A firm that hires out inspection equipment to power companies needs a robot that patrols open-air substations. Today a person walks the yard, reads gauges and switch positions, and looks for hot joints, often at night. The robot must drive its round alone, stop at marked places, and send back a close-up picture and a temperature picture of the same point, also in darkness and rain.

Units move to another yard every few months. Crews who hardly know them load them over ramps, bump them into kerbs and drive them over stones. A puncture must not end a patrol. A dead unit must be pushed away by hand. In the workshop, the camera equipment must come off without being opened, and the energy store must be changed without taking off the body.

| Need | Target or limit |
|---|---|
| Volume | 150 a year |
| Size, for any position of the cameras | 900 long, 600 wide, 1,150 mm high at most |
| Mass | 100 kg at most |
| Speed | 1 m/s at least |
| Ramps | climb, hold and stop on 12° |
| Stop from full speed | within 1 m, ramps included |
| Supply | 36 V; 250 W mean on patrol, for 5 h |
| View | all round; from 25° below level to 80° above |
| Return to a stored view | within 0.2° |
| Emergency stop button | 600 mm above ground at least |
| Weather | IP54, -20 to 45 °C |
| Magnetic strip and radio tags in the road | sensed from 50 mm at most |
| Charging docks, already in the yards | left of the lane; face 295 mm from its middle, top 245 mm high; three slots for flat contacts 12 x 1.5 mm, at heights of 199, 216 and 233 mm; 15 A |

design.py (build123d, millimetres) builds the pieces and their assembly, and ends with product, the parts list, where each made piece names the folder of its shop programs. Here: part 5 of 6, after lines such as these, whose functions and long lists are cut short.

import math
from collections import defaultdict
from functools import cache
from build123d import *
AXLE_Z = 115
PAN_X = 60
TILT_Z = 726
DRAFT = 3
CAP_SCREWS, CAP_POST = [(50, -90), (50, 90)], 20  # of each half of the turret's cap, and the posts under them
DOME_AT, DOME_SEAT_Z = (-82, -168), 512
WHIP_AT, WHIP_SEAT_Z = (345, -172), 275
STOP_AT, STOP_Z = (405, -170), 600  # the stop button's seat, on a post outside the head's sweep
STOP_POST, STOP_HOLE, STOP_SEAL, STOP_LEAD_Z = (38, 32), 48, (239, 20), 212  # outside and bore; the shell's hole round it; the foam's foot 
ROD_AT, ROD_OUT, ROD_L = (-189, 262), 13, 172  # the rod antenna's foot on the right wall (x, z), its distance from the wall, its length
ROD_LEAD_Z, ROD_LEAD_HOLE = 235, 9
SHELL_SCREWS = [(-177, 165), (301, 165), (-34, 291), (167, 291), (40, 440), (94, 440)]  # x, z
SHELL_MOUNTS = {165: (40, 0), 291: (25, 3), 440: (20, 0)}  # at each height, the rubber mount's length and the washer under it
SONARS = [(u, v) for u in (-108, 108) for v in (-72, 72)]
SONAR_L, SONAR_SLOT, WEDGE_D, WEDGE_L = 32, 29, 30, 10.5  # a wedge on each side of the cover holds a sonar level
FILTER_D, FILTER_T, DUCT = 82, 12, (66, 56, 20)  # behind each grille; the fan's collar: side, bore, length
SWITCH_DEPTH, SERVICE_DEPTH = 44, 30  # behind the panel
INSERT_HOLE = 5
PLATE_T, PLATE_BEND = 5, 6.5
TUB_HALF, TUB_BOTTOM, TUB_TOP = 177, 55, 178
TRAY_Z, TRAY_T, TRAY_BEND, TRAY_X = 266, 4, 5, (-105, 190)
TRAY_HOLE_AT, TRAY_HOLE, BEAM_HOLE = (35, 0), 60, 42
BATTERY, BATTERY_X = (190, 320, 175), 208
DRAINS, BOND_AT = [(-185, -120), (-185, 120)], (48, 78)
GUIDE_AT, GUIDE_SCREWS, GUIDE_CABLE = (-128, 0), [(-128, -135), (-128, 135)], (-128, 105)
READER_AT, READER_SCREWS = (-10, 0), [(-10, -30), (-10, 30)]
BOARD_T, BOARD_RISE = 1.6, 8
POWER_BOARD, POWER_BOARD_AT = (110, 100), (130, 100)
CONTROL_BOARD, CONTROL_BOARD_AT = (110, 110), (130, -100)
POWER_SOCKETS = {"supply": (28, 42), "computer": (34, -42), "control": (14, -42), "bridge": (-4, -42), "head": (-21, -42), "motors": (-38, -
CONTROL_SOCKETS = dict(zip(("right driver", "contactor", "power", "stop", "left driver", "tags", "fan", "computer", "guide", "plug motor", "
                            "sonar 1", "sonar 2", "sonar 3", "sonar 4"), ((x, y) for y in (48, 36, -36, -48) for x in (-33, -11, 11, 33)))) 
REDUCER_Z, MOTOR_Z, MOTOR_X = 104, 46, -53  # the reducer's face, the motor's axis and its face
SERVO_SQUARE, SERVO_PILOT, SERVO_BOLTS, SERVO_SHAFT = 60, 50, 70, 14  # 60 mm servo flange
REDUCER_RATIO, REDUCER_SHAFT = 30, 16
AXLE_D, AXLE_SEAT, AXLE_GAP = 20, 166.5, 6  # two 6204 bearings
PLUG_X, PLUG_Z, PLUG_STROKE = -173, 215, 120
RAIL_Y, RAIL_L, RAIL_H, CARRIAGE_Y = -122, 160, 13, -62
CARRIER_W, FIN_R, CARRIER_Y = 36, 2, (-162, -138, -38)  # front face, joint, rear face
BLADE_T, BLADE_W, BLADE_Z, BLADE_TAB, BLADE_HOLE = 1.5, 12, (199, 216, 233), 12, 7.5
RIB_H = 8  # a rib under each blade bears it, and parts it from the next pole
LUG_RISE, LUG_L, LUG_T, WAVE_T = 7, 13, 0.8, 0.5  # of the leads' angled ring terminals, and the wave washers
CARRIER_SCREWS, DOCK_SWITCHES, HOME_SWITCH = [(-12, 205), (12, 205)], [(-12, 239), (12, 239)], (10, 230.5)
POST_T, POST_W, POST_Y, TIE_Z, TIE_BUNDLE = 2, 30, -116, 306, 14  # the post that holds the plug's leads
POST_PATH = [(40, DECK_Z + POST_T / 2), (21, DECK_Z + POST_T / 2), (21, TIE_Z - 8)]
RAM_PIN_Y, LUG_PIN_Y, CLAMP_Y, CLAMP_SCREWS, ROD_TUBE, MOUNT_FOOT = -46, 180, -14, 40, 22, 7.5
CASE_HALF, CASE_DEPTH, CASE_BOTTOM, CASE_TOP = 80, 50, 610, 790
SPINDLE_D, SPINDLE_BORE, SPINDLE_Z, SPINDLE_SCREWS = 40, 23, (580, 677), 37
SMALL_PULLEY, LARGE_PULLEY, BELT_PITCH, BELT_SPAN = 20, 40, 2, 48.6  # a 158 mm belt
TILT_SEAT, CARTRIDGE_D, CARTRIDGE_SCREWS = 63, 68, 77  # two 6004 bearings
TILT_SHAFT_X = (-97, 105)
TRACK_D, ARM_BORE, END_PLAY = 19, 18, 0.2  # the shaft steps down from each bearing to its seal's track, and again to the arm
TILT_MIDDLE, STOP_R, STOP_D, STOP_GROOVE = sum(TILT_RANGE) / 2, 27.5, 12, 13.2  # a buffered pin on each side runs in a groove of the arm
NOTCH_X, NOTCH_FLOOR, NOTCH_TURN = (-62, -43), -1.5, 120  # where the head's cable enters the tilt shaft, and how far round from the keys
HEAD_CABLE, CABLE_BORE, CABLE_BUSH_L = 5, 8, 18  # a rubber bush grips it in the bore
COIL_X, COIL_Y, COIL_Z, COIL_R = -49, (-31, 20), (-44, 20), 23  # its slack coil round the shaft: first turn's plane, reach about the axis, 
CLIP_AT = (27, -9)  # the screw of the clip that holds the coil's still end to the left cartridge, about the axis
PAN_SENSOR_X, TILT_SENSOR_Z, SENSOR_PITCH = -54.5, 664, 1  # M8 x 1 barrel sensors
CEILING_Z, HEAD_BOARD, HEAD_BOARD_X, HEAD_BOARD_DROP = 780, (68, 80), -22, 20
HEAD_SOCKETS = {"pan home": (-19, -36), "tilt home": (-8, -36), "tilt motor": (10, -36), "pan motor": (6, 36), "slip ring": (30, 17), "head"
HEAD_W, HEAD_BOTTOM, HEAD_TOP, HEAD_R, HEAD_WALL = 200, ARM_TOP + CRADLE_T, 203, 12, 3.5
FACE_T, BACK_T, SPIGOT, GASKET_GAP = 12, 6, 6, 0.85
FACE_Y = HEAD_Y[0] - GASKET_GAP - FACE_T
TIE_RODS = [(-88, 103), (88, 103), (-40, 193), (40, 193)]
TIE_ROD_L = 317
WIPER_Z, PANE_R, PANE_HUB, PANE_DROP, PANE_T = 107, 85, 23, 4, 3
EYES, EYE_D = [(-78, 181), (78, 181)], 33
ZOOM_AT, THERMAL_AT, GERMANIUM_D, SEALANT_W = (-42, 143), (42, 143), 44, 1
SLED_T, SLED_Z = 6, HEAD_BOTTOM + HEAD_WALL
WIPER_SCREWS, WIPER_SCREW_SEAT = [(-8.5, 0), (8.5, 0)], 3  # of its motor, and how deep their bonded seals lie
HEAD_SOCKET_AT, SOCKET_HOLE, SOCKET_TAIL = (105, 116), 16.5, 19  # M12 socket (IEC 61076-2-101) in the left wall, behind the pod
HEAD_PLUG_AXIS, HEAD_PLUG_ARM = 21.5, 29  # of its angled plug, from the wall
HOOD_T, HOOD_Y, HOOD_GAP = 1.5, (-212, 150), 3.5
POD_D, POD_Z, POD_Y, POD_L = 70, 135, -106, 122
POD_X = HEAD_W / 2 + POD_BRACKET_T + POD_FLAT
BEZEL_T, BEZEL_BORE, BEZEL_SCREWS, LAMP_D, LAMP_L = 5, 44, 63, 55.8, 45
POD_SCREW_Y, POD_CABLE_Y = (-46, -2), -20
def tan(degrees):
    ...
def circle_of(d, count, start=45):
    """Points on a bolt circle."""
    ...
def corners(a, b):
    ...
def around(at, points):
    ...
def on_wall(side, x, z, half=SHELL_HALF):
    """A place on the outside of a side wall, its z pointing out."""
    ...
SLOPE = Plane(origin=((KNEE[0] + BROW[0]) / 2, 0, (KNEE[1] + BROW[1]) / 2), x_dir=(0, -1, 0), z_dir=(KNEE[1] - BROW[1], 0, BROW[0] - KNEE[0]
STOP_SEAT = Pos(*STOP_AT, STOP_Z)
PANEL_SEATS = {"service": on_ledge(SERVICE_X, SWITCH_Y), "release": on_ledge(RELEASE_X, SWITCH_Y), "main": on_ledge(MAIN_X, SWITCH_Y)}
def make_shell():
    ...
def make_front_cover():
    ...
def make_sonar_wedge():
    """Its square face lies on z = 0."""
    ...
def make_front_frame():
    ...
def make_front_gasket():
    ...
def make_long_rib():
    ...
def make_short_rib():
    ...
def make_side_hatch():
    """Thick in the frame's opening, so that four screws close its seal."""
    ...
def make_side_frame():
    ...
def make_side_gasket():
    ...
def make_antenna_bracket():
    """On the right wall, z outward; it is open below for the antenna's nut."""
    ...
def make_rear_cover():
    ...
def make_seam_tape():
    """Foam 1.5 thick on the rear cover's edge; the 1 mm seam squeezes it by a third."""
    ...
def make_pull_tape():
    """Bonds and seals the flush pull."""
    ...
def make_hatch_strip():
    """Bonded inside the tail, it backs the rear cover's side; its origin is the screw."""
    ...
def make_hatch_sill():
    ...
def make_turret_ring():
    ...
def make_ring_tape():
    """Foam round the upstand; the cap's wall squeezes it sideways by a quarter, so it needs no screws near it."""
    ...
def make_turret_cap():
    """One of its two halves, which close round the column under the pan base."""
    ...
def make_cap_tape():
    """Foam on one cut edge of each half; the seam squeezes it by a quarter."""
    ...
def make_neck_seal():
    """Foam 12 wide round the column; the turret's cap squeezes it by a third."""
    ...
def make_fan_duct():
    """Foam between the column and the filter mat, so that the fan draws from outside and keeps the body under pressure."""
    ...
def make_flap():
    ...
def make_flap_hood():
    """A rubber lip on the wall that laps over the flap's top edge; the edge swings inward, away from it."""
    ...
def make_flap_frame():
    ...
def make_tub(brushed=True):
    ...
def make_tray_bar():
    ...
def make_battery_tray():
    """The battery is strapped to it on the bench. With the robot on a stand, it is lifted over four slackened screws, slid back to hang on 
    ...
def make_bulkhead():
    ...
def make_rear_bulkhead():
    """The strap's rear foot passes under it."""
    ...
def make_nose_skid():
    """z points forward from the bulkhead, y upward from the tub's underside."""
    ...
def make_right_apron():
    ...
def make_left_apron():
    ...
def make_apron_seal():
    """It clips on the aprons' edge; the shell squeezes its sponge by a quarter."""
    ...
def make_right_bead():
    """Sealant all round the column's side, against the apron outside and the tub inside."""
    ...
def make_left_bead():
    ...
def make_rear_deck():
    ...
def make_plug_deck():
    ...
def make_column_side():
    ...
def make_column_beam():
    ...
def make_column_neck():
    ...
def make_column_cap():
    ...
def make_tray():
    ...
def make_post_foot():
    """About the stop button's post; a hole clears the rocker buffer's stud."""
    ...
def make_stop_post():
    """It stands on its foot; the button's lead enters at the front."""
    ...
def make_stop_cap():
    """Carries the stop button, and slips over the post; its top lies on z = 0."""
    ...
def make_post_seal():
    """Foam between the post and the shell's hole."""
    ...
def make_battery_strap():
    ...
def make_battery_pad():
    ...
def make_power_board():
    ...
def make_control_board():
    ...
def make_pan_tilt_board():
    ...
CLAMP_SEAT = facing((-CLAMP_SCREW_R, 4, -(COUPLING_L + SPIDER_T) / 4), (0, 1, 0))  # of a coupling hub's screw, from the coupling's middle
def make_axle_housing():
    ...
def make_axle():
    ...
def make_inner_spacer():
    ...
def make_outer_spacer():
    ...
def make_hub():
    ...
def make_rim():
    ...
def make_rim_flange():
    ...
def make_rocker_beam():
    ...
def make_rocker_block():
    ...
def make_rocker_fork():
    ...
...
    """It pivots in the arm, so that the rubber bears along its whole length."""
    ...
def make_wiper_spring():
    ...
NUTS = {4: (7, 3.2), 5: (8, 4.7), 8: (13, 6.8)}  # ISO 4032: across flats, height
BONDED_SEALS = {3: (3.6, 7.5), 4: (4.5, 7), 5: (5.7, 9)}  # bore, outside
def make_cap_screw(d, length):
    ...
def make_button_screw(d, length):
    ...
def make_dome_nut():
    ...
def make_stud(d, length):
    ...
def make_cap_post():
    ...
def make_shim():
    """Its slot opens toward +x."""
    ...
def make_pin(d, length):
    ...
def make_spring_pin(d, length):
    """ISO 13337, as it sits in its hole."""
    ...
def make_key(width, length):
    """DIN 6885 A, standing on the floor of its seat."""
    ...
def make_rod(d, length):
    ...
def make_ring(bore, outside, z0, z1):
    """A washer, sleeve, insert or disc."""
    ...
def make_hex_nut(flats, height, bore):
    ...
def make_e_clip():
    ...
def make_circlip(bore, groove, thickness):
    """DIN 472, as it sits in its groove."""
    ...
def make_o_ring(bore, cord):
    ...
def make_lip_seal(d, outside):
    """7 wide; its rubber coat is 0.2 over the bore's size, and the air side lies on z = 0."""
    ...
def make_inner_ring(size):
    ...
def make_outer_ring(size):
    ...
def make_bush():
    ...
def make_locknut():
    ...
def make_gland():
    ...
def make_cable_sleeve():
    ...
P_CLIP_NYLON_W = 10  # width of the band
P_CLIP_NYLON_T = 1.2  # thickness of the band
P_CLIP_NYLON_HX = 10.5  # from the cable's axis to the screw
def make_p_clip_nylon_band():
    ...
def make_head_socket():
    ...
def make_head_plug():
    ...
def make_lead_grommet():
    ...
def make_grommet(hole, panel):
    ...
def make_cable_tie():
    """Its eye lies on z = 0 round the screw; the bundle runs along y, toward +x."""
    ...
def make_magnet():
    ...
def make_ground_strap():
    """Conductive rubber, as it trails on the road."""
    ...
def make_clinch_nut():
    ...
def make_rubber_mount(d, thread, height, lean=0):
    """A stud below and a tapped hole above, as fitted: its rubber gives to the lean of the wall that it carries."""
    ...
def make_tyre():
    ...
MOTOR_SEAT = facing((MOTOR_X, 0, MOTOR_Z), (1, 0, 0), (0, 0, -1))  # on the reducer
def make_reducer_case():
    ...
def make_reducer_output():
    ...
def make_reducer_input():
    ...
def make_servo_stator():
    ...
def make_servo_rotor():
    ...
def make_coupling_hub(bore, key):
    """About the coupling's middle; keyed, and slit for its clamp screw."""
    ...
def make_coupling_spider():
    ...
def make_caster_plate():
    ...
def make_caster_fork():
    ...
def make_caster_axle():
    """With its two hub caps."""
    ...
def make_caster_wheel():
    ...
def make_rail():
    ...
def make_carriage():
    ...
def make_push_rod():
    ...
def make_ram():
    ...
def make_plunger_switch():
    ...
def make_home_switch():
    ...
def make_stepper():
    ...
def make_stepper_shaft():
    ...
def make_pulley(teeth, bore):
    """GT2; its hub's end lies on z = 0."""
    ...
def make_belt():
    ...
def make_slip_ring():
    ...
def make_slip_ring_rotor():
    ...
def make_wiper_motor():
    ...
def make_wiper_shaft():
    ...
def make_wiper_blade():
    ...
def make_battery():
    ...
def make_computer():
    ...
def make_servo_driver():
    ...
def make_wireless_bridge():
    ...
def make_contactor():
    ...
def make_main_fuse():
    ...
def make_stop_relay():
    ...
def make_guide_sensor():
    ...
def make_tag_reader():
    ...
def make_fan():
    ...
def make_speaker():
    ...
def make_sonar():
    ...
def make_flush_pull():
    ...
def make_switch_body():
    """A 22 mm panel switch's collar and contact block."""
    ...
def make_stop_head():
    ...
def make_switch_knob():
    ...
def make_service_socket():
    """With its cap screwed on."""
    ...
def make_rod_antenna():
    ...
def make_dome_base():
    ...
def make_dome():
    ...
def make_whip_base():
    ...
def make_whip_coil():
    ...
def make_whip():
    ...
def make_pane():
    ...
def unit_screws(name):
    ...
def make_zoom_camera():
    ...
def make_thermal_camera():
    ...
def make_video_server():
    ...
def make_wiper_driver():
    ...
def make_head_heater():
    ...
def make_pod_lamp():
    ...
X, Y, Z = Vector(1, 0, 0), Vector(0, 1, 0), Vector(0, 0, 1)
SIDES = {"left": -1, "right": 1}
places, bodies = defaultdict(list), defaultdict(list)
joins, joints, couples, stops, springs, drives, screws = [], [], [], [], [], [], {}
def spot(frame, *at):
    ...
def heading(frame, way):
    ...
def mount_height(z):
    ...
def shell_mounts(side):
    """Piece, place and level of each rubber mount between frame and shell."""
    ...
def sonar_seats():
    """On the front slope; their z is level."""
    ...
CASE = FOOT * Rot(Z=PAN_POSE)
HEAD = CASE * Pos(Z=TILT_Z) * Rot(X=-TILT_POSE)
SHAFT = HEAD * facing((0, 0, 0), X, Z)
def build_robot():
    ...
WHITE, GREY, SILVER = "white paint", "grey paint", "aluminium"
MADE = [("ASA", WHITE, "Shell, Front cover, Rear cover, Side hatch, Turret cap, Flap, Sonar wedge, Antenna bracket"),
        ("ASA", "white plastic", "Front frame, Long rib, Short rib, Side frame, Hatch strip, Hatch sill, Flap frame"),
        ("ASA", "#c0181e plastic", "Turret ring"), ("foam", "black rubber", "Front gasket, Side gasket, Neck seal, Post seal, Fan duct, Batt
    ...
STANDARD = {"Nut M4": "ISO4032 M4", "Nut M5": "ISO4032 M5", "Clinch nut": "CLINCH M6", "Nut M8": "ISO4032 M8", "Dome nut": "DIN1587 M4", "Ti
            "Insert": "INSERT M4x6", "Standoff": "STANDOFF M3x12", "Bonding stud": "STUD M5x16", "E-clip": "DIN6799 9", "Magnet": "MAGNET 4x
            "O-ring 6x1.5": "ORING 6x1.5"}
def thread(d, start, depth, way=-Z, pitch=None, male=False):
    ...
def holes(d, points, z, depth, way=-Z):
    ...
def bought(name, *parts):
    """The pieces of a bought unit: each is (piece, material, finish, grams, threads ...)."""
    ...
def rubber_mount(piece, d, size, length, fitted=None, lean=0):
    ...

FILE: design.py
def pieces():
    listed = {piece: {"folder": piece.lower().replace(" ", "_").replace("-", "_"), "material": material, "finish": finish} for material, finish, names in MADE for piece in names.split(", ")}
    listed["Face plate"]["threads"] = holes(4, TIE_RODS, -FACE_T - SPIGOT, 9, Z)
    listed["Shell screw"] = {"bought": "ISO7380 M6x12", "finish": "blackened steel"}
    listed["Axle screw"] = {"bought": "ISO7380 M8x16", "finish": "blackened steel"}
    listed["Terminal bolt"] = {"bought": "ISO4017 M4x35", "material": "brass", "finish": "brass"}
    listed["Terminal nut"] = {"bought": "ISO4032 M4", "material": "brass", "finish": "brass"}
    listed |= {f"Pin {size}": {"bought": f"ISO2338 {size}", "finish": "stainless steel"} for size in ("2x14", "5x16", "6x24")}
    listed["Gland"] = {"bought": "GLAND M12", "finish": "white plastic"}
    listed |= screws | {piece: {"bought": name} for piece, name in STANDARD.items()}
    for size in ("608", "6004", "6204"):
        listed |= {f"Bearing {size} {part} ring": {"bought": f"BEARING {size}"} for part in ("inner", "outer")}
    for unit in (
        bought("deep groove ball bearing 6008-2RS, 40 x 68 x 15", ("Bearing 6008 inner ring", "bearing steel", "steel", 70), ("Bearing 6008 outer ring", "bearing steel", "steel", 120)),
        *(bought(f"rotary shaft seal {d} x {outside} x 7, type A, nbr", (f"Lip seal {d}", "rubber", "black rubber", d // 2)) for d, outside in ((TRACK_D, 35), (35, 47), (50, 68))),
        *(bought(f"parallel key DIN6885 A {w} x {w} x {length}, steel C45", (f"Key {w}x{length}", "steel C45", "steel", round(w * w * length / 135))) for w, length in ((6, 14), (6, 18), (6, 20), (6, 25))),
        *(bought(f"bore circlip DIN 472 {bore} x {t}", (f"Circlip {bore}", "spring steel", "blackened steel", grams)) for bore, t, grams in ((47, 1.75, 7), (68, 2.5, 17))),
        bought("large washer DIN 9021 M8, 8.4 x 24 x 2", ("Axle washer", "steel", "blackened steel", 6)),
        bought("conductive rubber earthing strap 25 x 3, 150 long", ("Ground strap", "rubber", "black rubber", 14)),
        bought("sealing washer 6 x 12 x 1, EPDM", ("Rubber washer", "rubber", "black rubber", 0.2)),
        bought("sealing washer 4 x 8 x 1, EPDM", ("Cover washer", "rubber", "black rubber", 0.1)),
        bought("sealing washer 8 x 40 x 1, EPDM", ("Dome seal", "rubber", "black rubber", 1.5)),
        bought("sealing washer 22 x 27 x 1, EPDM", ("Sonar seal", "rubber", "black rubber", 0.2)),
        bought("sealing washer 22 x 29 x 1, EPDM", ("Panel seal", "rubber", "black rubber", 0.3)),
        bought("sealing washer 16 x 20 x 1, EPDM", ("Socket seal", "rubber", "black rubber", 0.1)),
        bought("sealing washer 8 x 16 x 1, EPDM", ("Whip seal", "rubber", "black rubber", 0.2)),
        bought("round spacer 4.3 x 8 x 3.5", ("Hood spacer", "aluminium", SILVER, 0.4)),
        bought("hexagon standoff M3 x 20, female-female, brass", ("Board post", "brass", "brass", 3.5, thread(3, (0, 0, 20), 20))),
        bought("stainless steel pin 3 x 90", ("Flap pin", "stainless steel 304", "stainless steel", 5)),
        bought("flanged plain bush 12 x 14 x 12, flange 20, plastic", ("Bush", "filled pa6 with solid lubricant", "dark grey plastic", 1)),
        bought("locknut M40 x 1.5, 54 x 9", ("Locknut", "steel", "blackened steel", 65, thread(40, (0, 0, 9), 9, pitch=1.5))),
        bought("hex lock nut M22 x 1.5", ("Panel nut", "pa6", "black plastic", 2, thread(22, (0, 0, 4), 4, pitch=1.5))),
        bought("rubber grommet sleeve 6 x 3.5, 21 long", ("Cable sleeve", "rubber", "black rubber", 0.5)),
        bought(f"rubber cable sleeve {HEAD_CABLE} x {CABLE_BORE}, {CABLE_BUSH_L} long", ("Cable bush", "rubber", "black rubber", 0.7)),
        bought("nylon P-clip 5 mm, 10 wide, M4, black", ("Cable clip", "pa6", "black plastic", 0.6)),
        bought("circular connector M12 A, 12 pins, panel, front mount, 30 V, 1.5 A",
               ("Head socket", "brass", "nickel", 21, thread(16, (0, 0, 0), 15, pitch=1.5, male=True), thread(12, (0, 0, 4), 9, pitch=1))),
        bought("hex lock nut M16 x 1.5", ("Socket nut", "brass", "nickel", 3, thread(16, (0, 0, 3), 3, pitch=1.5))),
        bought("circular connector M12 A, 12 pins, moulded cable plug, angled, IP67, 30 V, 1.5 A", ("Head plug", "polyurethane", "white plastic", 23, thread(12, (0, 0, 4), 8.5, pitch=1, male=True))),
        rubber_mount("Rocker buffer", 20, 6, 25), rubber_mount("Computer foot", 20, 6, 20), rubber_mount("Plug damper", 15, 4, 15),
        *(rubber_mount(piece, 20, 6, SHELL_MOUNTS[z][0], mount_height(z), DRAFT) for piece, _, z in shell_mounts(-1)),
        bought("heavy washer DIN 7349 M6, 6.4 x 17 x 3", ("Mount washer", "steel", "zinc steel", 4.6)),
        *(bought(f"bonded seal M{d}, {bore} x {outside} x 1, nitrile", (f"Bonded seal M{d}", "stainless steel 304", "stainless steel", 0.2)) for d, (bore, outside) in BONDED_SEALS.items()),
        *(bought(f"rubber grommet for a {hole} mm hole, {hole} x {hole - 6}, {panel} mm panel", (piece, "rubber", "black rubber", hole // 6))
          for piece, hole, panel in (("Tray grommet", TRAY_HOLE, TRAY_T), ("Beam grommet", BEAM_HOLE, PLATE_T))),
        bought(f"push-in rubber cable bush for a {ROD_LEAD_HOLE} mm hole and a 3 mm cable", ("Lead grommet", "rubber", "black rubber", 1)),
        bought("nylon tie with a screw eye, 4.8 wide, black", ("Cable tie", "pa6", "black plastic", 1.5)),
        bought("self-adhesive EPDM foam tape 3.5 x 1.5", ("Seam tape", "foam", "black rubber", 1)),
        bought("self-adhesive EPDM foam tape 4 x 2, 70 long", ("Cap tape", "foam", "white rubber", 0.1)),
        bought("self-adhesive EPDM foam tape 6 x 4, 880 long", ("Ring tape", "foam", "black rubber", 3)),
        *(bought(f"polyurethane seam sealant, {name} bead", (f"{name.title()} bead", "rubber", "grey rubber", 3)) for name in SIDES),
        bought("self-adhesive EPDM sponge edge seal for 2 mm sheet", ("Apron seal", "foam", "black rubber", 40)),
        bought(f"water-repellent filter foam, disc {FILTER_D} x {FILTER_T}", ("Filter mat", "foam", "black rubber", 2)),
        bought("neutral silicone glazing sealant", ("Window sealant", "silicone", "black rubber", 0.5)),
        bought("polyurethane buffer sleeve 6 x 12 x 10, 90 Shore A", ("Stop buffer", "rubber", "black rubber", 1)),
        bought("slotted shim 20 x 20 x 1 for M6", ("Shim", "stainless steel 304", "stainless steel", 2.4)),
        bought("hexagon standoff M4 x 20, male-female, stud 6", ("Cap post", "brass", "nickel", 6.5, thread(4, (0, 0, 0), 6, male=True), thread(4, (0, 0, CAP_POST), 10))),
        bought("insulated ring terminal M4, angled, for 2.5 mm2", ("Ring terminal", "copper", "silver", 1.2)),
        bought("light spring pin 5 x 24, for plastics", ("Spring pin", "spring steel", "blackened steel", 1.3)),
        bought("matt black plastic disc 6.4 x 2", ("Home mark", "ABS", "black plastic", 0.1)),
        bought("foam-filled tyre 230 x 60 for a two-part 140 mm rim", ("Tyre", "rubber", "black rubber", 1050)),
        bought("right-angle planetary reducer 60 mm, 30:1, 45 N m",
               ("Reducer case", "aluminium", SILVER, 950, *(thread(5, spot(MOTOR_SEAT, x, y, 0), 12, X) for x, y in circle_of(SERVO_BOLTS, 4))),
               ("Reducer output", "steel", "steel", 450), ("Reducer input", "steel", "steel", 150)),
        bought("brushless servo motor 60 mm, 36 V 200 W 3000 rpm, with 24 V spring brake of 0.45 N m and 1000-line encoder", ("Servo stator", "aluminium", "black paint", 1050), ("Servo rotor", "steel", "steel", 350)),
        bought("jaw coupling 40 x 54, backlash-free, clamping hubs 16 and 20 with keyways, 25 N m, 50 peak", ("Coupling spider", "polyurethane", "red plastic", 8),
               *((hub, "steel", "steel", grams, thread(4, spot(CLAMP_SEAT, 0, 0, -4.5), 10, -Y)) for hub, grams in (("Coupling hub", 155), ("Inner coupling hub", 175)))),
        bought("swivel castor, top plate 100 x 85, 100 x 32 polyurethane, offset 32, shrouded, 100 kg", ("Caster plate", "steel", "zinc steel", 280), ("Caster fork", "steel", "#1046a0 paint", 400),
               ("Caster axle", "steel", "#8fc0ee paint", 50), ("Caster wheel", "polyurethane", "#55585c plastic", 230)),
        bought("profile rail and carriage miniature 12, standard, 160 long", ("Plug rail", "bearing steel", "ground steel", 104), ("Plug carriage", "bearing steel", "ground steel", 34, *holes(3, corners(20, 15), RAIL_H, 3.5))),
        bought("in-line electric linear actuator 24 V, 200 N, 15 mm/s, stroke 120, self-locking", ("Push rod", "aluminium", SILVER, 330), ("Push rod ram", "stainless steel 304", "stainless steel", 90)),
        bought("plunger limit switch M6, 24 V", ("Plunger switch", "stainless steel 303", "stainless steel", 7, thread(6, (0, 0, 0), 28, male=True))),
        bought("optical reflex switch M8 x 1, 5 V, range 30 mm, IP67", ("Home switch", "brass", "nickel", 9, thread(8, (0, 0, -1), 25, pitch=SENSOR_PITCH, male=True))),
        bought("NEMA stepper motor 23, 56 x 41, D shaft 6.35, 0.55 N m, 2 A, with 1000-line encoder", ("Stepper motor", "laminated steel", "black paint", 420), ("Stepper shaft", "steel", "steel", 70)),
        bought("timing pulley GT2, 40 teeth, 6 mm belt, bore 8", ("Large pulley", "aluminium", SILVER, 15, thread(4, (8, 0, 3.5), 4, -X))),
        bought("timing pulley GT2, 20 teeth, 6 mm belt, bore 6.35", ("Small pulley", "aluminium", SILVER, 5, thread(4, (8, 0, 3.5), 4.8, -X))),
        bought("timing belt round-tooth 2 mm, 6 wide, endless, 158 long, 79 teeth", ("Belt", "rubber", "black rubber", 1.2)),
        bought("capsule slip ring 22 mm, 18 ways of 2 A, for Ethernet", ("Slip ring", "pa6", "black plastic", 22), ("Slip ring rotor", "pa6", "black plastic", 8)),
        bought("planetary gear motor 22 mm, 24 V, 30 rpm, 0.25 N m, with absolute encoder", ("Wiper motor", "steel", "steel", 90, *holes(3, WIPER_SCREWS, 0, 5)), ("Wiper shaft", "stainless steel 303", "steel", 12)),
        bought("wiper rubber, 54 long", ("Wiper blade", "rubber", "black rubber", 1)),
        bought("LiFePO4 battery 36 V 50 Ah in a flame-retardant case, with protection board and thermistor that report on CAN, and a fused charge port that gives no current back", ("Battery", "ABS V0", "black plastic", 15500)),
        bought("industrial computer 12 V 25 W, passively cooled", ("Computer", "aluminium", "black paint", 1500)),
        bought("servo driver 36 V, 8 A, 24 A peak", ("Servo driver", "aluminium", "black paint", 300)),
        bought("wireless bridge and satellite receiver 12 V 6 W", ("Wireless bridge", "aluminium", SILVER, 180)),
        bought("DC contactor 50 A, coil 24 V", ("Contactor", "pa6", "black plastic", 160)),
        bought("fuses 40 A and 10 A in a covered holder, 58 V", ("Main fuse", "pa6", "black plastic", 50)),
        bought("safety stop relay 24 V 2 W, two instant contacts and one off-delayed by 1 s, 6 A", ("Stop relay", "pa6", "yellow plastic", 150)),
        bought("flat magnetic guide sensor 16 points, range 50 mm, 24 V", ("Guide sensor", "pa6", "black plastic", 400, *holes(5, around((-GUIDE_AT[0], 0), GUIDE_SCREWS), 0, 9))),
        bought("RFID tag reader 24 V 2 W", ("Tag reader", "pa6", "black plastic", 180, *holes(5, around((-READER_AT[0], 0), READER_SCREWS), 0, 9))),
        bought("axial fan with finger guard 60 x 60 x 25, 24 V 2 W, 38 m3/h", ("Fan", "pbt", "black plastic", 60)),
        bought("weatherproof loudspeaker with microphone 60 x 60 x 30, 8 ohm, 5 W", ("Speaker", "steel", "black paint", 110)),
        bought("stainless insect mesh, disc 82", ("Grille mesh", "stainless steel 304", "blackened steel", 4)),
        bought("ultrasonic sensor M22, 12 V", ("Sonar", "brass", "nickel", 35, thread(22, (0, 0, 0), SONAR_L, pitch=1.5, male=True))),
        bought("flush pull 90 x 34", ("Flush pull", "ABS", "#dcdcdc plastic", 8)),
        bought("latching stop button 22 mm, red mushroom head, 2 NC, 24 V 3 A", ("Stop button", "pa6", "black plastic", 40, thread(22, (0, 0, 0), 16, pitch=1.5, male=True)), ("Stop button head", "pa6", "red plastic", 14)),
        bought("rotary main switch 22 mm, 48 V 10 A", ("Main switch", "pa6", "black plastic", 40, thread(22, (0, 0, 0), 16, pitch=1.5, male=True)), ("Main switch knob", "pa6", "black plastic", 6)),
        bought("rotary switch 22 mm, 2 positions, spring return, 3 changeover contacts, 24 V 3 A", ("Release switch", "pa6", "black plastic", 40, thread(22, (0, 0, 0), 16, pitch=1.5, male=True)), ("Release switch knob", "pa6", "black plastic", 6)),
        bought("panel socket 22 mm with screw cap, 4 poles, 48 V 20 A, IP67", ("Service socket", "pa6", "black plastic", 30, thread(22, (0, 0, 0), 16, pitch=1.5, male=True))),
        bought(f"rubber rod antenna 2.4 GHz, {ROD_L} long, stud mount", ("Rod antenna", "brass", "black plastic", 35, thread(8, (0, 0, 0), 14, male=True))),
        bought("satellite antenna 44 mm, stud mount", ("Satellite antenna base", "zinc", "black paint", 50, thread(8, (0, 0, 0), 16, male=True)), ("Satellite antenna dome", "ASA", "#b9cbb9 plastic", 20)),
        bought("whip antenna 2.4 GHz, 212 long, stud mount", ("Whip base", "brass", "brass", 28, thread(8, (0, 0, 0), 14, male=True)), ("Whip coil", "steel", "chrome", 12), ("Whip", "spring steel", "blackened steel", 8)),
        bought("half-round window, tinted toughened glass, 3 mm", ("Pane", "glass", "#0c1018 plastic", 70)),
        bought("germanium window 44 x 3, hard coated", ("Germanium window", "glass", "#12161f plastic", 24)),
        bought("infrared filter glass 33 x 3", ("Eye pane", "glass", "#0c1018 plastic", 6)),
        bought("infrared spot lamp 12 V 3 W", ("Infrared spot", "aluminium", "black paint", 16)),
        bought("zoom block camera 1080p, 30x, 12 V 4 W", ("Zoom camera", "aluminium", "black paint", 300, *holes(4, unit_screws("Zoom camera"), 0, 8, Z))),
        bought("thermal camera 384 x 288, autofocus, 12 V 3 W", ("Thermal camera", "aluminium", "black paint", 220, *holes(4, unit_screws("Thermal camera"), 0, 8, Z))),
        bought("video server with 24 to 12 V converter and five switched outputs, 5 W", ("Video server", "aluminium", SILVER, 130, *holes(4, unit_screws("Video server"), 0, 8, Z))),
        bought("positioning driver for a DC motor, 24 V 1 A, with reversing bridge, encoder input and RS-485", ("Wiper driver", "aluminium", SILVER, 25, *holes(4, unit_screws("Wiper driver"), 0, 8, Z))),
        bought("PTC fan heater 24 V 15 W with thermostat and thermal fuse", ("Head heater", "aluminium", "black paint", 90, *holes(4, unit_screws("Head heater"), 0, 8, Z))),
        bought("LED spot module, white, 12 V 3 W", ("White lamp", "aluminium", "#a9aca6 plastic", 110)),
        bought("LED illuminator 850 nm, 12 V 3 W", ("Infrared lamp", "aluminium", "#10131c plastic", 110)),
    ):
        listed |= unit
    for piece in ("Belt", "Ground strap", "Circlip 47", "Circlip 68", "Tray grommet", "Beam grommet", "Cable clip"):
        listed[piece]["flexible"] = True
    return listed


# ---------------------------------------------------------------- cables
RED, BLACK, LEAD_GREY, BLUE = "red rubber", "black rubber", "grey rubber", "blue rubber"


def run(d, points, frame=Location(), body="chassis", radius=None):
    """Straight runs between corners, bent to a radius, or to 3.3 diameters."""
    points = [Vector(*p) for p in points]
    ways = [(b - a).normalized() for a, b in zip(points, points[1:])]
    through = [(points[0], ways[0])]
    for corner, a, b in zip(points[1:], ways, ways[1:]):
        back = (radius or 3.3 * d) * tan(a.get_angle(b) / 2)
        through += [(corner - a * back, a), (corner + b * back, b)]
    return [[body, spot(frame, p), heading(frame, way)] for p, way in through + [(points[-1], ways[-1])]]


def cable(d, finish, *points, frame=Location(), body="chassis"):
    return {"d": d, "finish": finish, "through": run(d, points, frame, body)}


def socket(board, name, z):
    """The top of a socket on a board of the tray, and the corner above it."""
    at, sockets = {"power": (POWER_BOARD_AT, POWER_SOCKETS), "control": (CONTROL_BOARD_AT, CONTROL_SOCKETS)}[board]
    x, y = around(at, [sockets[name]])[0]
    return [(x, y, TRAY_Z + BOARD_RISE + BOARD_T + 6), (x, y, z)]


def plug_loop(d, finish, on_plug, on_chassis):
    """Leads of the charging plug, with a bight that rolls as it travels."""
    return {"d": d, "finish": finish, "through": run(d, on_plug, body="plug") + run(d, on_chassis)}

def body_cables():
    stop, release, main = (seat * Pos(Z=GASKET_GAP - SWITCH_DEPTH) for seat in (STOP_SEAT, PANEL_SEATS["release"], PANEL_SEATS["main"]))  # at their terminals
    service, rod, lead = PANEL_SEATS["service"] * Pos(Z=GASKET_GAP - SERVICE_DEPTH), on_wall(1, *ROD_AT), on_wall(1, ROD_AT[0], ROD_LEAD_Z)
    poles = BATTERY_X - BATTERY[0] / 2 - 14
    listed = [
        cable(5, RED, (poles, 66, 187), (35, 66, 187), (35, 20, 187), (35, 20, 283), (35, 84, 283)),
        cable(5, RED, (35, 140, 283), (35, 165, 283), (35, 165, 342), (118, 0, 342), (118, 0, 320)),
        cable(3, RED, (44, 140, 283), (44, 158, 283), (60, 168, 300), (200, 168, 300), (215, 168, 250), (215, 190, 200), (350, 190, 197), spot(main, 4, 0, -15), spot(main, 4, 0, 0)),
        cable(3, RED, spot(main, -4, 0, 0), spot(main, -4, 0, -19), (350, 198, 191), (205, 198, 191), (205, 150, 255), (205, 142, 310), *socket("power", "supply", 310)[::-1]),
        cable(3, BLACK, (poles, 104, 199), (82, 104, 199), (82, 104, 250), (198, 104, 250), (198, 134, 298), (162, 142, 298), (162, 142, socket("power", "supply", 0)[0][2])),
        cable(5, "green rubber", (poles, BOND_AT[1], 184), (*BOND_AT, 184), (*BOND_AT, TUB_BOTTOM + 16)),
        cable(3, LEAD_GREY, (poles, 66, 199), (54, 66, 199), (54, 8, 199), (54, 8, 314), *socket("control", "battery", 314)[::-1]),
        cable(4, RED, *socket("power", "motors", 324), (-48, 12, 324), (-48, 12, TRAY_Z + 40)),
        cable(4, BLACK, *socket("power", "computer", 305), (325, 58, 305), (325, 58, 245), (349, 58, 245)),
        cable(3, BLACK, *socket("power", "bridge", 305), (66, 40, 305), (60, -40, 308), (48, -80, 308), (48, -80, 294)),
        cable(4, BLACK, *socket("power", "control", 385), *socket("control", "power", 385)[::-1]),
        cable(5, BLACK, *socket("power", "head", 400), (PAN_X, 5, 420), (PAN_X, 5, SPINDLE_Z[1] - 30)),
        cable(5, BLUE, (349, 10, 245), (322, 10, 245), (322, 10, 330), (200, 10, 420), (PAN_X, -5, 420), (PAN_X, -5, SPINDLE_Z[1] - 30)),
        cable(5, BLUE, (349, -30, 245), (322, -30, 245), (322, -30, 320), (200, -30, 330), (60, -32, 330), (22, -80, 330), (22, -80, 294)),
        cable(3, LEAD_GREY, *socket("control", "computer", 305), (330, -64, 305), (330, -64, 245), (349, -64, 245)),
        cable(3, LEAD_GREY, (349, -76, 240), (318, -76, 240), (318, -76, 296), (200, -100, 318), (-78, -120, 318), (-78, -148, 318)),
        cable(3, LEAD_GREY, *socket("control", "stop", 347), (-30, -12, 347), (-30, -12, TRAY_Z + 40)),
        cable(3, LEAD_GREY, (-30, 12, TRAY_Z + 40), (-30, 12, 349), (205, -4, 349), (205, -150, 349), (205, -150, 243), (340, -150, 243), (362, STOP_AT[1], STOP_LEAD_Z), (*STOP_AT, STOP_LEAD_Z), spot(stop, 0, 0, 0)),
        cable(7, BLACK, spot(service, 0, 3, 0), spot(service, 0, 3, -50), (poles + 7, 168, 195), (poles + 7, 110, 195)),
        cable(3, RED, spot(service, 0, -5, 0), spot(service, 0, -5, -28), spot(release, 0, 4, -14), spot(release, 0, 4, 0)),
        cable(4, RED, spot(release, 0, -4, 0), spot(release, 0, -4, -14), (324, 94, 207), (324, 94, 356), (-30, 94, 356), (-30, 94, 302)),
        cable(3, RED, (-60, 86, 302), (-60, 86, 330), (-60, -86, 330), (-60, -86, 302)),
        cable(3, LEAD_GREY, *socket("control", "contactor", 338), (126, -14, 338), (126, -14, 320)),
        cable(3, LEAD_GREY, *socket("control", "fan", 372), (-50, 135, 372), (-50, 135, 330), (-50, 153, 330)),
        cable(4, LEAD_GREY, *socket("control", "tags", 298), (96, -30, 298), (48, -14, 298), (48, -14, 190), (*READER_AT, 150), (*READER_AT, TUB_BOTTOM)),
        cable(4, LEAD_GREY, *socket("control", "guide", 330), (-112, 10, 345), (-118, 105, 300), (-118, 105, 110), (*GUIDE_CABLE, 85), (*GUIDE_CABLE, TUB_BOTTOM)),
        cable(3, BLACK, *socket("control", "plug motor", 354), (-128, 140, 354), (-128, 140, PLUG_Z), (PLUG_X + 15, 140, PLUG_Z)),
        cable(3, LEAD_GREY, *socket("control", "plug home", 380), (-135, 20, 380), (PLUG_X + HOME_SWITCH[0], 20, HOME_SWITCH[1]), (PLUG_X + HOME_SWITCH[0], CLAMP_Y + 8, HOME_SWITCH[1])),
        cable(3, BLACK, (*DOME_AT, DOME_SEAT_Z + GASKET_GAP - 16), (*DOME_AT, 440), (22, -145, 340), (22, -145, 294)),
        cable(3, BLACK, (*WHIP_AT, WHIP_SEAT_Z + GASKET_GAP - 14), (*WHIP_AT, 225), (205, -169, 225), (205, -166, 310), (48, -166, 310), (48, -145, 310), (48, -145, 294)),
        cable(3, BLACK, spot(rod, 0, GASKET_GAP - 14, ROD_OUT), spot(lead, 0, 0, ROD_OUT), spot(lead, 0, 0, -20), (-170, 190, 300), (-110, 150, 361), (41, -135, 361), (41, -135, 294)),
    ]
    for name, side in SIDES.items():
        listed += [
            cable(5, RED, (138, side * 9, 320), (138, side * 9, 364), (16, side * 56, 364), (16, side * 56, 288), (-5, side * 56, 288)),
            cable(5, BLACK, (poles, 85 + side * 6, 195), (18 - side * 5, 85 + side * 6, 200 + side * 8), (18 - side * 5, side * 8, 205), (18 - side * 5, side * 8, 272), (16, side * 38, 288), (-5, side * 38, 288)),
            cable(3, LEAD_GREY, *socket("control", f"{name} driver", 315 + side * 6), (-12, side * 42, 321), (-12, side * 42, 302)),
            cable(2, LEAD_GREY, (-72, side * 12, TRAY_Z + 40), (-72, side * 12, 318), (-72, side * 42, 318), (-72, side * 42, 302)),
            cable(6, BLACK, (-91, side * MOTOR_Z, 284), (-115, side * MOTOR_Z, 284), (-115, side * MOTOR_Z, AXLE_Z + 40)),
            cable(4, LEAD_GREY, (-91, side * 64, 284), (-124, side * 64, 284), (-124, side * 64, 169), (-175, side * MOTOR_Z, 169), (-175, side * MOTOR_Z, AXLE_Z + 38)),
        ]
    for k, ((u, v), seat) in enumerate(zip(SONARS, sonar_seats())):
        z = 390 + 8 * k
        way = [(-100, -u * 0.8, z - 20), (-160, -u, 335)] if v < 0 else []  # the lower ones keep clear of the plug's leads
        listed.append(cable(3, LEAD_GREY, *socket("control", f"sonar {k + 1}", z), (-70, -u * 0.8, z), *way, *(spot(Location(SLOPE) * seat, 0, 0, GASKET_GAP - SONAR_L - out) for out in (16, 0))))
    tie_x, lug = PLUG_X + POST_PATH[-1][0] - POST_T / 2 - TIE_BUNDLE / 2 - 4.7, CARRIER_Y[1] + WAVE_T + NUTS[4][1] + LUG_L
    for k, (z, finish, rise) in enumerate(zip(BLADE_Z, (BLACK, RED, RED), ((-90, -90), (-112, -98), (-112, -98)))):
        x, low, high, y = tie_x + 4 * (k - 1), z + BLADE_HOLE + LUG_RISE, 237 + 4.5 * k, -154 + 6 * k
        listed.append(plug_loop(3.5, finish, [(PLUG_X, lug, low), (PLUG_X, rise[0], low), (PLUG_X, rise[1], high), (PLUG_X + 4 * (k - 1), -58, high)],
                                [(x, POST_Y + 6, TIE_Z - 1), (x, y, TIE_Z - 1), (-135, y, 290), (-116, y, 222 + 6 * k), (70, y, 222 + 6 * k), (70, 72 + 12 * k, 222 + 6 * k), (poles + 7, 72 + 12 * k, 226), (poles + 7, 72 + 12 * k, 205)]))
    for x, z in DOCK_SWITCHES:
        y, high = -140 + x / 4, 362 + x / 4
        listed.append(plug_loop(2, LEAD_GREY, [(PLUG_X + x, CARRIER_Y[0] - RIB_H + 28, z), (PLUG_X + x, -46, z)],
                                [(tie_x + x / 5, POST_Y + 6, TIE_Z + 3.5), (tie_x + x / 5, y, TIE_Z + 3.5), (-60, y, high), *[(a + x / 6, b, c) for a, b, c in socket("control", "dock switches", high)[::-1]]]))
    return listed


def head_cables():
    def edge(name, out):
        x, y = around((HEAD_BOARD_X, 0), [HEAD_SOCKETS[name]])[0]
        z = CEILING_Z - HEAD_BOARD_DROP + 3
        return [(x, y, z), (x + out[0], y + out[1], z)]

    case, head, top = {"frame": CASE, "body": "pan"}, {"frame": HEAD, "body": "tilt"}, SLED_Z + SLED_T + 26
    listed = [
        cable(3, BLACK, *edge("tilt motor", (0, -15)), (-12, -51, 743), **case),
        cable(3, BLACK, *edge("pan motor", (0, 15)), (-16, 51, 737.8), **case),
        cable(2, LEAD_GREY, *edge("pan home", (0, -16)), (-56, -50, 740), (-56, -50, 648), (PAN_SENSOR_X, 0, 648), (PAN_SENSOR_X, 0, CASE_BOTTOM + 22), **case),
        cable(2, LEAD_GREY, *edge("tilt home", (0, -18)), (-30, -54, 750), (-49, -54, 738), (-49, -54, TILT_SENSOR_Z), (-49, 0, TILT_SENSOR_Z), (-CASE_HALF + 23, 0, TILT_SENSOR_Z), **case),
        cable(3.5, BLACK, *edge("slip ring", (14, 0)), (22, 18, 699), (0, 0, 699), (0, 0, SPINDLE_Z[1] + 7), **case),
        cable(3, LEAD_GREY, (-24, -22, top), (-24, -22, 148), (-42, -35, 148), (-42, -58, 148), **head),
        cable(3, LEAD_GREY, (24, -22, top), (24, -22, 148), (42, -45, 148), (42, -90, 148), **head),
        cable(3, RED, (0, 2, top), (0, 2, 169), (0, 60, 169), (0, 60, top + 26), **head),
        cable(3, LEAD_GREY, (4, -22, top), (4, -22, 143), (4, -52, 143), (4, -52, top - 10), **head),
        *(cable(2, finish, (x, -66, z), (x, FACE_Y + FACE_T + SPIGOT + 62, z), **head) for finish, x, z in ((RED, -4, WIPER_Z), (BLACK, 4, WIPER_Z), (LEAD_GREY, 0, WIPER_Z + 6))),
    ]
    for side in SIDES.values():
        listed += [cable(2, RED, (side * 12, -10, top), (side * 12, -10, EYES[0][1]), (side * 78, -100, EYES[0][1]), (side * 78, FACE_Y + FACE_T + SPIGOT, EYES[0][1]), **head),
                   cable(3, RED, (side * 45, POD_CABLE_Y, 117), (side * 62, POD_CABLE_Y, 117), (side * 80, POD_CABLE_Y, POD_Z), (side * POD_X, POD_CABLE_Y, POD_Z),
                         (side * POD_X, POD_CABLE_Y - 20, POD_Z + 12), (side * POD_X, POD_Y + LAMP_L, POD_Z + 12), **head)]
    x, y = around((HEAD_BOARD_X, 0), [HEAD_SOCKETS["head"]])[0]
    (front, rear), (low, high), (clip_x, clip_y) = COIL_Y, COIL_Z, (HEAD_CABLE / 2 + P_CLIP_NYLON_T - TILT_SEAT, CLIP_AT[0] - P_CLIP_NYLON_HX)
    plug_z, under_clip = CEILING_Z - HEAD_BOARD_DROP - 7 - TILT_Z, CLIP_AT[1] - P_CLIP_NYLON_W / 2 - COIL_R
    # From clip to bush the cable lies in a loose coil of 1.7 turns and 300 mm, which takes the tilt by opening and closing a tenth
    coil = run(HEAD_CABLE, [(x, y, plug_z), (x, y, plug_z - 7), (clip_x, clip_y, 2), (clip_x, clip_y, under_clip), (clip_x, front, under_clip), (COIL_X - 7, front, high),
                            (COIL_X + 3, rear, high), (COIL_X, rear, low), (COIL_X, front + 10, low), (COIL_X, front + 4, low + 16)], CASE * Pos(Z=TILT_Z), "pan", COIL_R)
    bore = run(HEAD_CABLE, [(17, 0, COIL_X), (0, 0, COIL_X), (0, 0, TILT_SHAFT_X[0])], SHAFT * Rot(Z=NOTCH_TURN), "tilt")
    (y, z), wall = HEAD_SOCKET_AT, -HEAD_W / 2 - GASKET_GAP
    loop = run(HEAD_CABLE, [(-120, 0, 0), (-150, 0, 0), (-112, 10, 71), (-112, 45, 71), (wall - HEAD_PLUG_AXIS, 55, z), (wall - HEAD_PLUG_AXIS, y - HEAD_PLUG_ARM, z)], **head)
    listed += [{"d": HEAD_CABLE, "finish": "white rubber", "through": coil + bore + loop},
               cable(4, LEAD_GREY, (wall + SOCKET_TAIL, y, z), (-50, y, z), (-50, 60, 153), (-36, 2, 153), (-36, 2, top), **head)]
    return listed


if __name__ == "__main__":
    order = build_robot()
    assembly = Compound(children=[
        places["Tub"][0] * make_tub(),  # Tub-1
        places["Bulkhead"][0] * make_bulkhead(),  # Bulkhead-1
        places["Rear bulkhead"][0] * make_rear_bulkhead(),  # Rear bulkhead-1
        *[at * make_tray_bar() for at in places["Tray bar"]],  # Tray bar
        places["Left apron"][0] * make_left_apron(),  # Left apron-1
        places["Right apron"][0] * make_right_apron(),  # Right apron-1
        places["Nose skid"][0] * make_nose_skid(),  # Nose skid-1
        places["Rear deck"][0] * make_rear_deck(),  # Rear deck-1
        places["Plug deck"][0] * make_plug_deck(),  # Plug deck-1
        *[at * make_axle() for at in places["Axle"]],  # Axle
        *[at * make_inner_spacer() for at in places["Inner spacer"]],  # Inner spacer
        *[at * make_outer_spacer() for at in places["Outer spacer"]],  # Outer spacer
        *[at * make_axle_housing() for at in places["Axle housing"]],  # Axle housing
        places["Rocker beam"][0] * make_rocker_beam(),  # Rocker beam-1
        places["Rocker block"][0] * make_rocker_block(),  # Rocker block-1
        places["Rocker fork"][0] * make_rocker_fork(),  # Rocker fork-1
        places["Rocker pin"][0] * make_rocker_pin(),  # Rocker pin-1
        places["Carrier front"][0] * make_carrier_front(),  # Carrier front-1
        *[at * make_blade() for at in places["Blade"]],  # Blade
        places["Carrier rear"][0] * make_carrier_rear(),  # Carrier rear-1
        places["Lower mount"][0] * make_lower_mount(),  # Lower mount-1
        places["Rear mount"][0] * make_rear_mount(),  # Rear mount-1
        places["Upper mount"][0] * make_upper_mount(),  # Upper mount-1
        places["Lead post"][0] * make_lead_post(),  # Lead post-1
        places["Post foot"][0] * make_post_foot(),  # Post foot-1
        places["Stop post"][0] * make_stop_post(),  # Stop post-1
        places["Stop cap"][0] * make_stop_cap(),  # Stop cap-1
        places["Post seal"][0] * make_post_seal(),  # Post seal-1
        places["Battery strap"][0] * make_battery_strap(),  # Battery strap-1
        places["Battery pad"][0] * make_battery_pad(),  # Battery pad-1
        places["Fan duct"][0] * make_fan_duct(),  # Fan duct-1
        places["Column beam"][0] * make_column_beam(),  # Column beam-1
        *[at * make_column_side() for at in places["Column side"]],  # Column side
        places["Column neck"][0] * make_column_neck(),  # Column neck-1
        places["Column cap"][0] * make_column_cap(),  # Column cap-1
        places["Tray"][0] * make_tray(),  # Tray-1
        places["Power board"][0] * make_power_board(),  # Power board-1
        places["Control board"][0] * make_control_board(),  # Control board-1
        *[at * make_hub() for at in places["Hub"]],  # Hub
        *[at * make_rim() for at in places["Rim"]],  # Rim
        *[at * make_rim_flange() for at in places["Rim flange"]],  # Rim flange
        places["Shell"][0] * make_shell(),  # Shell-1
        places["Front frame"][0] * make_front_frame(),  # Front frame-1
        *[at * make_hatch_strip() for at in places["Hatch strip"]],  # Hatch strip
        *[at * make_hatch_sill() for at in places["Hatch sill"]],  # Hatch sill
        places["Flap frame"][0] * make_flap_frame(),  # Flap frame-1
        places["Flap"][0] * make_flap(),  # Flap-1
        places["Flap hood"][0] * make_flap_hood(),  # Flap hood-1
        places["Side frame"][0] * make_side_frame(),  # Side frame-1
        places["Side gasket"][0] * make_side_gasket(),  # Side gasket-1
        places["Side hatch"][0] * make_side_hatch(),  # Side hatch-1
        places["Antenna bracket"][0] * make_antenna_bracket(),  # Antenna bracket-1
        places["Turret ring"][0] * make_turret_ring(),  # Turret ring-1
        *[at * make_turret_cap() for at in places["Turret cap"]],  # Turret cap
        places["Neck seal"][0] * make_neck_seal(),  # Neck seal-1
        places["Case"][0] * make_case(),  # Case-1
        places["Pan hub"][0] * make_pan_hub(),  # Pan hub-1
        places["Pan spacer"][0] * make_pan_spacer(),  # Pan spacer-1
        places["Spindle spacer"][0] * make_spindle_spacer(),  # Spindle spacer-1
        places["Spindle"][0] * make_spindle(),  # Spindle-1
        places["Pan wheel"][0] * make_pan_wheel(),  # Pan wheel-1
        places["Tilt shaft"][0] * make_tilt_shaft(),  # Tilt shaft-1
        places["Tilt wheel"][0] * make_tilt_wheel(),  # Tilt wheel-1
        *[at * make_cartridge() for at in places["Cartridge"]],  # Cartridge
        *[at * make_worm_bracket() for at in places["Worm bracket"]],  # Worm bracket
        *[at * make_worm() for at in places["Worm"]],  # Worm
        *[at * make_thrust_plate() for at in places["Thrust plate"]],  # Thrust plate
        *[at * make_motor_plate() for at in places["Motor plate"]],  # Motor plate
        places["Pan-tilt board"][0] * make_pan_tilt_board(),  # Pan-tilt board-1
        places["Pan base"][0] * make_pan_base(),  # Pan base-1
        *[at * make_case_gasket() for at in places["Case gasket"]],  # Case gasket
        *[at * make_case_cover() for at in places["Case cover"]],  # Case cover
        *[at * make_arm() for at in places["Arm"]],  # Arm
        *[at * make_arm_cover() for at in places["Arm cover"]],  # Arm cover
        places["Cradle"][0] * make_cradle(),  # Cradle-1
        places["Housing"][0] * make_housing(),  # Housing-1
        places["Sled"][0] * make_sled(),  # Sled-1
        *[at * make_head_gasket() for at in places["Head gasket"]],  # Head gasket
        places["Face plate"][0] * make_face_plate(),  # Face plate-1
        places["Pane tape"][0] * make_pane_tape(),  # Pane tape-1
        *[at * make_eye_tape() for at in places["Eye tape"]],  # Eye tape
        places["Wiper arm"][0] * make_wiper_arm(),  # Wiper arm-1
        places["Wiper hub"][0] * make_wiper_hub(),  # Wiper hub-1
        places["Wiper spring"][0] * make_wiper_spring(),  # Wiper spring-1
        places["Blade holder"][0] * make_blade_holder(),  # Blade holder-1
        places["Back plate"][0] * make_back_plate(),  # Back plate-1
        places["Hood"][0] * make_hood(),  # Hood-1
        *[at * make_pod() for at in places["Pod"]],  # Pod
        *[at * make_bezel_gasket() for at in places["Bezel gasket"]],  # Bezel gasket
        *[at * make_bezel() for at in places["Bezel"]],  # Bezel
        *[at * make_pod_bracket() for at in places["Pod bracket"]],  # Pod bracket
        *[at * make_pod_rib() for at in places["Pod rib"]],  # Pod rib
        places["Front gasket"][0] * make_front_gasket(),  # Front gasket-1
        places["Front cover"][0] * make_front_cover(),  # Front cover-1
        *[at * make_long_rib() for at in places["Long rib"]],  # Long rib
        *[at * make_short_rib() for at in places["Short rib"]],  # Short rib
        *[at * make_sonar_wedge() for at in places["Sonar wedge"]],  # Sonar wedge
        *[at * make_pull_tape() for at in places["Pull tape"]],  # Pull tape
        places["Rear cover"][0] * make_rear_cover(),  # Rear cover-1
        places["Battery tray"][0] * make_battery_tray(),  # Battery tray-1
        *[at * make_clinch_nut() for at in places["Clinch nut"]],  # Clinch nut
        places["Bonding stud"][0] * make_stud(5, 16),  # Bonding stud-1
        places["Ground strap"][0] * make_ground_strap(),  # Ground strap-1
        places["Apron seal"][0] * make_apron_seal(),  # Apron seal-1
        places["Left bead"][0] * make_left_bead(),  # Left bead-1
        places["Right bead"][0] * make_right_bead(),  # Right bead-1
        *[at * make_shim() for at in places["Shim"]],  # Shim
        places["Guide sensor"][0] * make_guide_sensor(),  # Guide sensor-1
        places["Tag reader"][0] * make_tag_reader(),  # Tag reader-1
        *[at * make_inner_ring("6204") for at in places["Bearing 6204 inner ring"]],  # Bearing 6204 inner ring
        *[at * make_outer_ring("6204") for at in places["Bearing 6204 outer ring"]],  # Bearing 6204 outer ring
        *[at * make_key(6, 20) for at in places["Key 6x20"]],  # Key 6x20
        *[at * make_coupling_hub(AXLE_D, 6) for at in places["Coupling hub"]],  # Coupling hub
        *[at * make_coupling_hub(REDUCER_SHAFT, 5) for at in places["Inner coupling hub"]],  # Inner coupling hub
        *[at * make_coupling_spider() for at in places["Coupling spider"]],  # Coupling spider
        *[at * make_circlip(47, 49.5, 1.75) for at in places["Circlip 47"]],  # Circlip 47
        *[at * make_lip_seal(35, 47) for at in places["Lip seal 35"]],  # Lip seal 35
        *[at * make_reducer_case() for at in places["Reducer case"]],  # Reducer case
        *[at * make_reducer_output() for at in places["Reducer output"]],  # Reducer output
        *[at * make_reducer_input() for at in places["Reducer input"]],  # Reducer input
        *[at * make_servo_stator() for at in places["Servo stator"]],  # Servo stator
        *[at * make_servo_rotor() for at in places["Servo rotor"]],  # Servo rotor
        *[at * make_bush() for at in places["Bush"]],  # Bush
        *[at * make_caster_plate() for at in places["Caster plate"]],  # Caster plate
        *[at * make_caster_fork() for at in places["Caster fork"]],  # Caster fork
        *[at * make_caster_axle() for at in places["Caster axle"]],  # Caster axle
        *[at * make_caster_wheel() for at in places["Caster wheel"]],  # Caster wheel
        *[at * make_e_clip() for at in places["E-clip"]],  # E-clip
        *[at * make_rubber_mount(20, 6, 25) for at in places["Rocker buffer"]],  # Rocker buffer
        places["Plug rail"][0] * make_rail(),  # Plug rail-1
        places["Plug carriage"][0] * make_carriage(),  # Plug carriage-1
        *[at * make_plunger_switch() for at in places["Plunger switch"]],  # Plunger switch
        *[at * make_rubber_mount(15, 4, 15) for at in places["Plug damper"]],  # Plug damper
        places["Push rod"][0] * make_push_rod(),  # Push rod-1
        places["Push rod ram"][0] * make_ram(),  # Push rod ram-1
        *[at * make_pin(6, 24) for at in places["Pin 6x24"]],  # Pin 6x24
        places["Pin 5x16"][0] * make_pin(5, 16),  # Pin 5x16-1
        *[at * make_pin(2, 14) for at in places["Pin 2x14"]],  # Pin 2x14
        *[at * make_ring(5.8, STOP_D, 0, 10) for at in places["Stop buffer"]],  # Stop buffer
        places["Spring pin"][0] * make_spring_pin(5, 24),  # Spring pin-1
        places["Cable tie"][0] * make_cable_tie(),  # Cable tie-1
        *[at * make_rubber_mount(20, 6, 20) for at in places["Computer foot"]],  # Computer foot
        places["Computer"][0] * make_computer(),  # Computer-1
        places["Beam grommet"][0] * make_grommet(BEAM_HOLE, PLATE_T),  # Beam grommet-1
        places["Tray grommet"][0] * make_grommet(TRAY_HOLE, TRAY_T),  # Tray grommet-1
        *[at * make_ring(3, 4.2, 0, 12) for at in places["Standoff"]],  # Standoff
        *[at * make_servo_driver() for at in places["Servo driver"]],  # Servo driver
        places["Wireless bridge"][0] * make_wireless_bridge(),  # Wireless bridge-1
        places["Contactor"][0] * make_contactor(),  # Contactor-1
        places["Main fuse"][0] * make_main_fuse(),  # Main fuse-1
        places["Stop relay"][0] * make_stop_relay(),  # Stop relay-1
        places["Speaker"][0] * make_speaker(),  # Speaker-1
        places["Fan"][0] * make_fan(),  # Fan-1
        *[at * make_key(6, 25) for at in places["Key 6x25"]],  # Key 6x25
        *[at * make_ring(8.4, 24, 0, 2) for at in places["Axle washer"]],  # Axle washer
        *[at * make_tyre() for at in places["Tyre"]],  # Tyre
        *[at * make_ring(4, INSERT_HOLE, -6, 0) for at in places["Insert"]],  # Insert
        *[at * make_ring(0, FILTER_D, 0, 0.5) for at in places["Grille mesh"]],  # Grille mesh
        *[at * make_ring(0, FILTER_D, -FILTER_T, 0) for at in places["Filter mat"]],  # Filter mat
        *[at * make_cap_post() for at in places["Cap post"]],  # Cap post
        *[at * make_cap_tape() for at in places["Cap tape"]],  # Cap tape
        places["Ring tape"][0] * make_ring_tape(),  # Ring tape-1
        *[at * make_magnet() for at in places["Magnet"]],  # Magnet
        places["Flap pin"][0] * make_pin(3, 90),  # Flap pin-1
        places["Dome seal"][0] * make_ring(8, 40, 0, 1),  # Dome seal-1
        places["Satellite antenna base"][0] * make_dome_base(),  # Satellite antenna base-1
        places["Satellite antenna dome"][0] * make_dome(),  # Satellite antenna dome-1
        *[at * make_ring(8, 16, 0, 1) for at in places["Whip seal"]],  # Whip seal
        places["Whip base"][0] * make_whip_base(),  # Whip base-1
        places["Whip coil"][0] * make_whip_coil(),  # Whip coil-1
        places["Whip"][0] * make_whip(),  # Whip-1
        places["Stop button"][0] * make_switch_body(),  # Stop button-1
        places["Stop button head"][0] * make_stop_head(),  # Stop button head-1
        *[at * make_hex_nut(25, 4, 22) for at in places["Panel nut"]],  # Panel nut
        places["Main switch"][0] * make_switch_body(),  # Main switch-1
        places["Main switch knob"][0] * make_switch_knob(),  # Main switch knob-1
        places["Release switch"][0] * make_switch_body(),  # Release switch-1
        places["Release switch knob"][0] * make_switch_knob(),  # Release switch knob-1
        places["Service socket"][0] * make_service_socket(),  # Service socket-1
        *[at * make_ring(22, 29, 0, 1) for at in places["Panel seal"]],  # Panel seal
        places["Rod antenna"][0] * make_rod_antenna(),  # Rod antenna-1
        places["Lead grommet"][0] * make_lead_grommet(),  # Lead grommet-1
        *[at * make_rubber_mount(20, 6, mount_height(SHELL_SCREWS[0][1]), DRAFT) for at in places["Shell mount 40"]],  # Shell mount 40
        *[at * make_ring(6.4, 17, 0, 3) for at in places["Mount washer"]],  # Mount washer
        *[at * make_rubber_mount(20, 6, mount_height(SHELL_SCREWS[2][1]), DRAFT) for at in places["Shell mount 25"]],  # Shell mount 25
        *[at * make_rubber_mount(20, 6, mount_height(SHELL_SCREWS[4][1]), DRAFT) for at in places["Shell mount 20"]],  # Shell mount 20
        *[at * make_ring(6, 12, 0, 1) for at in places["Rubber washer"]],  # Rubber washer
        *[at * make_home_switch() for at in places["Home switch"]],  # Home switch
        *[at * make_inner_ring("6008") for at in places["Bearing 6008 inner ring"]],  # Bearing 6008 inner ring
        *[at * make_outer_ring("6008") for at in places["Bearing 6008 outer ring"]],  # Bearing 6008 outer ring
        places["Circlip 68"][0] * make_circlip(68, 71, 2.5),  # Circlip 68-1
        places["Lip seal 50"][0] * make_lip_seal(50, 68),  # Lip seal 50-1
        places["Key 6x14"][0] * make_key(6, 14),  # Key 6x14-1
        places["Locknut"][0] * make_locknut(),  # Locknut-1
        places["Slip ring"][0] * make_slip_ring(),  # Slip ring-1
        places["Slip ring rotor"][0] * make_slip_ring_rotor(),  # Slip ring rotor-1
        *[at * make_lip_seal(TRACK_D, 35) for at in places["Lip seal 19"]],  # Lip seal 19
        *[at * make_inner_ring("6004") for at in places["Bearing 6004 inner ring"]],  # Bearing 6004 inner ring
        *[at * make_outer_ring("6004") for at in places["Bearing 6004 outer ring"]],  # Bearing 6004 outer ring
        *[at * make_inner_ring("608") for at in places["Bearing 608 inner ring"]],  # Bearing 608 inner ring
        *[at * make_outer_ring("608") for at in places["Bearing 608 outer ring"]],  # Bearing 608 outer ring
        *[at * make_stepper() for at in places["Stepper motor"]],  # Stepper motor
        *[at * make_stepper_shaft() for at in places["Stepper shaft"]],  # Stepper shaft
        *[at * make_pulley(LARGE_PULLEY, 8) for at in places["Large pulley"]],  # Large pulley
        *[at * make_pulley(SMALL_PULLEY, 6.35) for at in places["Small pulley"]],  # Small pulley
        *[at * make_belt() for at in places["Belt"]],  # Belt
        *[at * make_ring(*BONDED_SEALS[5], 0, 1) for at in places["Bonded seal M5"]],  # Bonded seal M5
        *[at * make_hex_nut(5.5, HEAD_BOARD_DROP, 3) for at in places["Board post"]],  # Board post
        *[at * make_ring(*BONDED_SEALS[3], 0, 1) for at in places["Bonded seal M3"]],  # Bonded seal M3
        places["Home mark"][0] * make_ring(0, 6.4, -2, 0),  # Home mark-1
        places["Key 6x18"][0] * make_key(6, 18),  # Key 6x18-1
        places["Gland"][0] * make_gland(),  # Gland-1
        places["Cable bush"][0] * make_ring(HEAD_CABLE, CABLE_BORE + 0.2, -CABLE_BUSH_L, 0),  # Cable bush-1
        places["Cable clip"][0] * make_p_clip_nylon_band(),  # Cable clip-1
        places["Socket seal"][0] * make_ring(16, 20, 0, 1),  # Socket seal-1
        places["Head socket"][0] * make_head_socket(),  # Head socket-1
        places["Socket nut"][0] * make_hex_nut(19, 3, 16),  # Socket nut-1
        places["Head plug"][0] * make_head_plug(),  # Head plug-1

        places["Zoom camera"][0] * make_zoom_camera(),  # Zoom camera-1
        places["Thermal camera"][0] * make_thermal_camera(),  # Thermal camera-1
        places["Video server"][0] * make_video_server(),  # Video server-1
        places["Wiper driver"][0] * make_wiper_driver(),  # Wiper driver-1
        places["Head heater"][0] * make_head_heater(),  # Head heater-1
        places["Pane"][0] * make_pane(),  # Pane-1
        places["Germanium window"][0] * make_ring(0, GERMANIUM_D, -PANE_T, 0),  # Germanium window-1
        places["Window sealant"][0] * make_ring(GERMANIUM_D, GERMANIUM_D + 2 * SEALANT_W, -PANE_T, 0),  # Window sealant-1
        *[at * make_ring(0, EYE_D, -PANE_T, 0) for at in places["Eye pane"]],  # Eye pane
        *[at * make_ring(0, EYE_D - 7.1, -14, 0) for at in places["Infrared spot"]],  # Infrared spot
        places["O-ring 6x1.5"][0] * make_o_ring(6, 1.5),  # O-ring 6x1.5-1
        places["Wiper motor"][0] * make_wiper_motor(),  # Wiper motor-1
        places["Wiper shaft"][0] * make_wiper_shaft(),  # Wiper shaft-1
        places["Wiper blade"][0] * make_wiper_blade(),  # Wiper blade-1
        *[at * make_rod(4, TIE_ROD_L) for at in places["Tie rod"]],  # Tie rod
        *[at * make_ring(*BONDED_SEALS[4], 0, 1) for at in places["Bonded seal M4"]],  # Bonded seal M4
        *[at * make_dome_nut() for at in places["Dome nut"]],  # Dome nut
        *[at * make_ring(4.3, 8, 0, HOOD_GAP) for at in places["Hood spacer"]],  # Hood spacer
        places["White lamp"][0] * make_pod_lamp(),  # White lamp-1
        *[at * make_cable_sleeve() for at in places["Cable sleeve"]],  # Cable sleeve
        places["Infrared lamp"][0] * make_pod_lamp(),  # Infrared lamp-1
        *[at * make_ring(22, 27, 0, 1) for at in places["Sonar seal"]],  # Sonar seal
        *[at * make_sonar() for at in places["Sonar"]],  # Sonar
        *[at * make_flush_pull() for at in places["Flush pull"]],  # Flush pull
        places["Seam tape"][0] * make_seam_tape(),  # Seam tape-1
        *[at * make_ring(4, 8, 0, 1) for at in places["Cover washer"]],  # Cover washer
        places["Battery"][0] * make_battery(),  # Battery-1
        *[at * make_cap_screw(5, 12) for at in places["Cap screw M5x12"]],  # Cap screw M5x12
        *[at * make_button_screw(8, 16) for at in places["Button screw M8x16"]],  # Button screw M8x16
        *[at * make_cap_screw(5, 16) for at in places["Cap screw M5x16"]],  # Cap screw M5x16
        *[at * make_cap_screw(8, 20) for at in places["Cap screw M8x20"]],  # Cap screw M8x20
        *[at * make_cap_screw(8, 25) for at in places["Cap screw M8x25"]],  # Cap screw M8x25
        *[at * make_button_screw(8, 12) for at in places["Button screw M8x12"]],  # Button screw M8x12
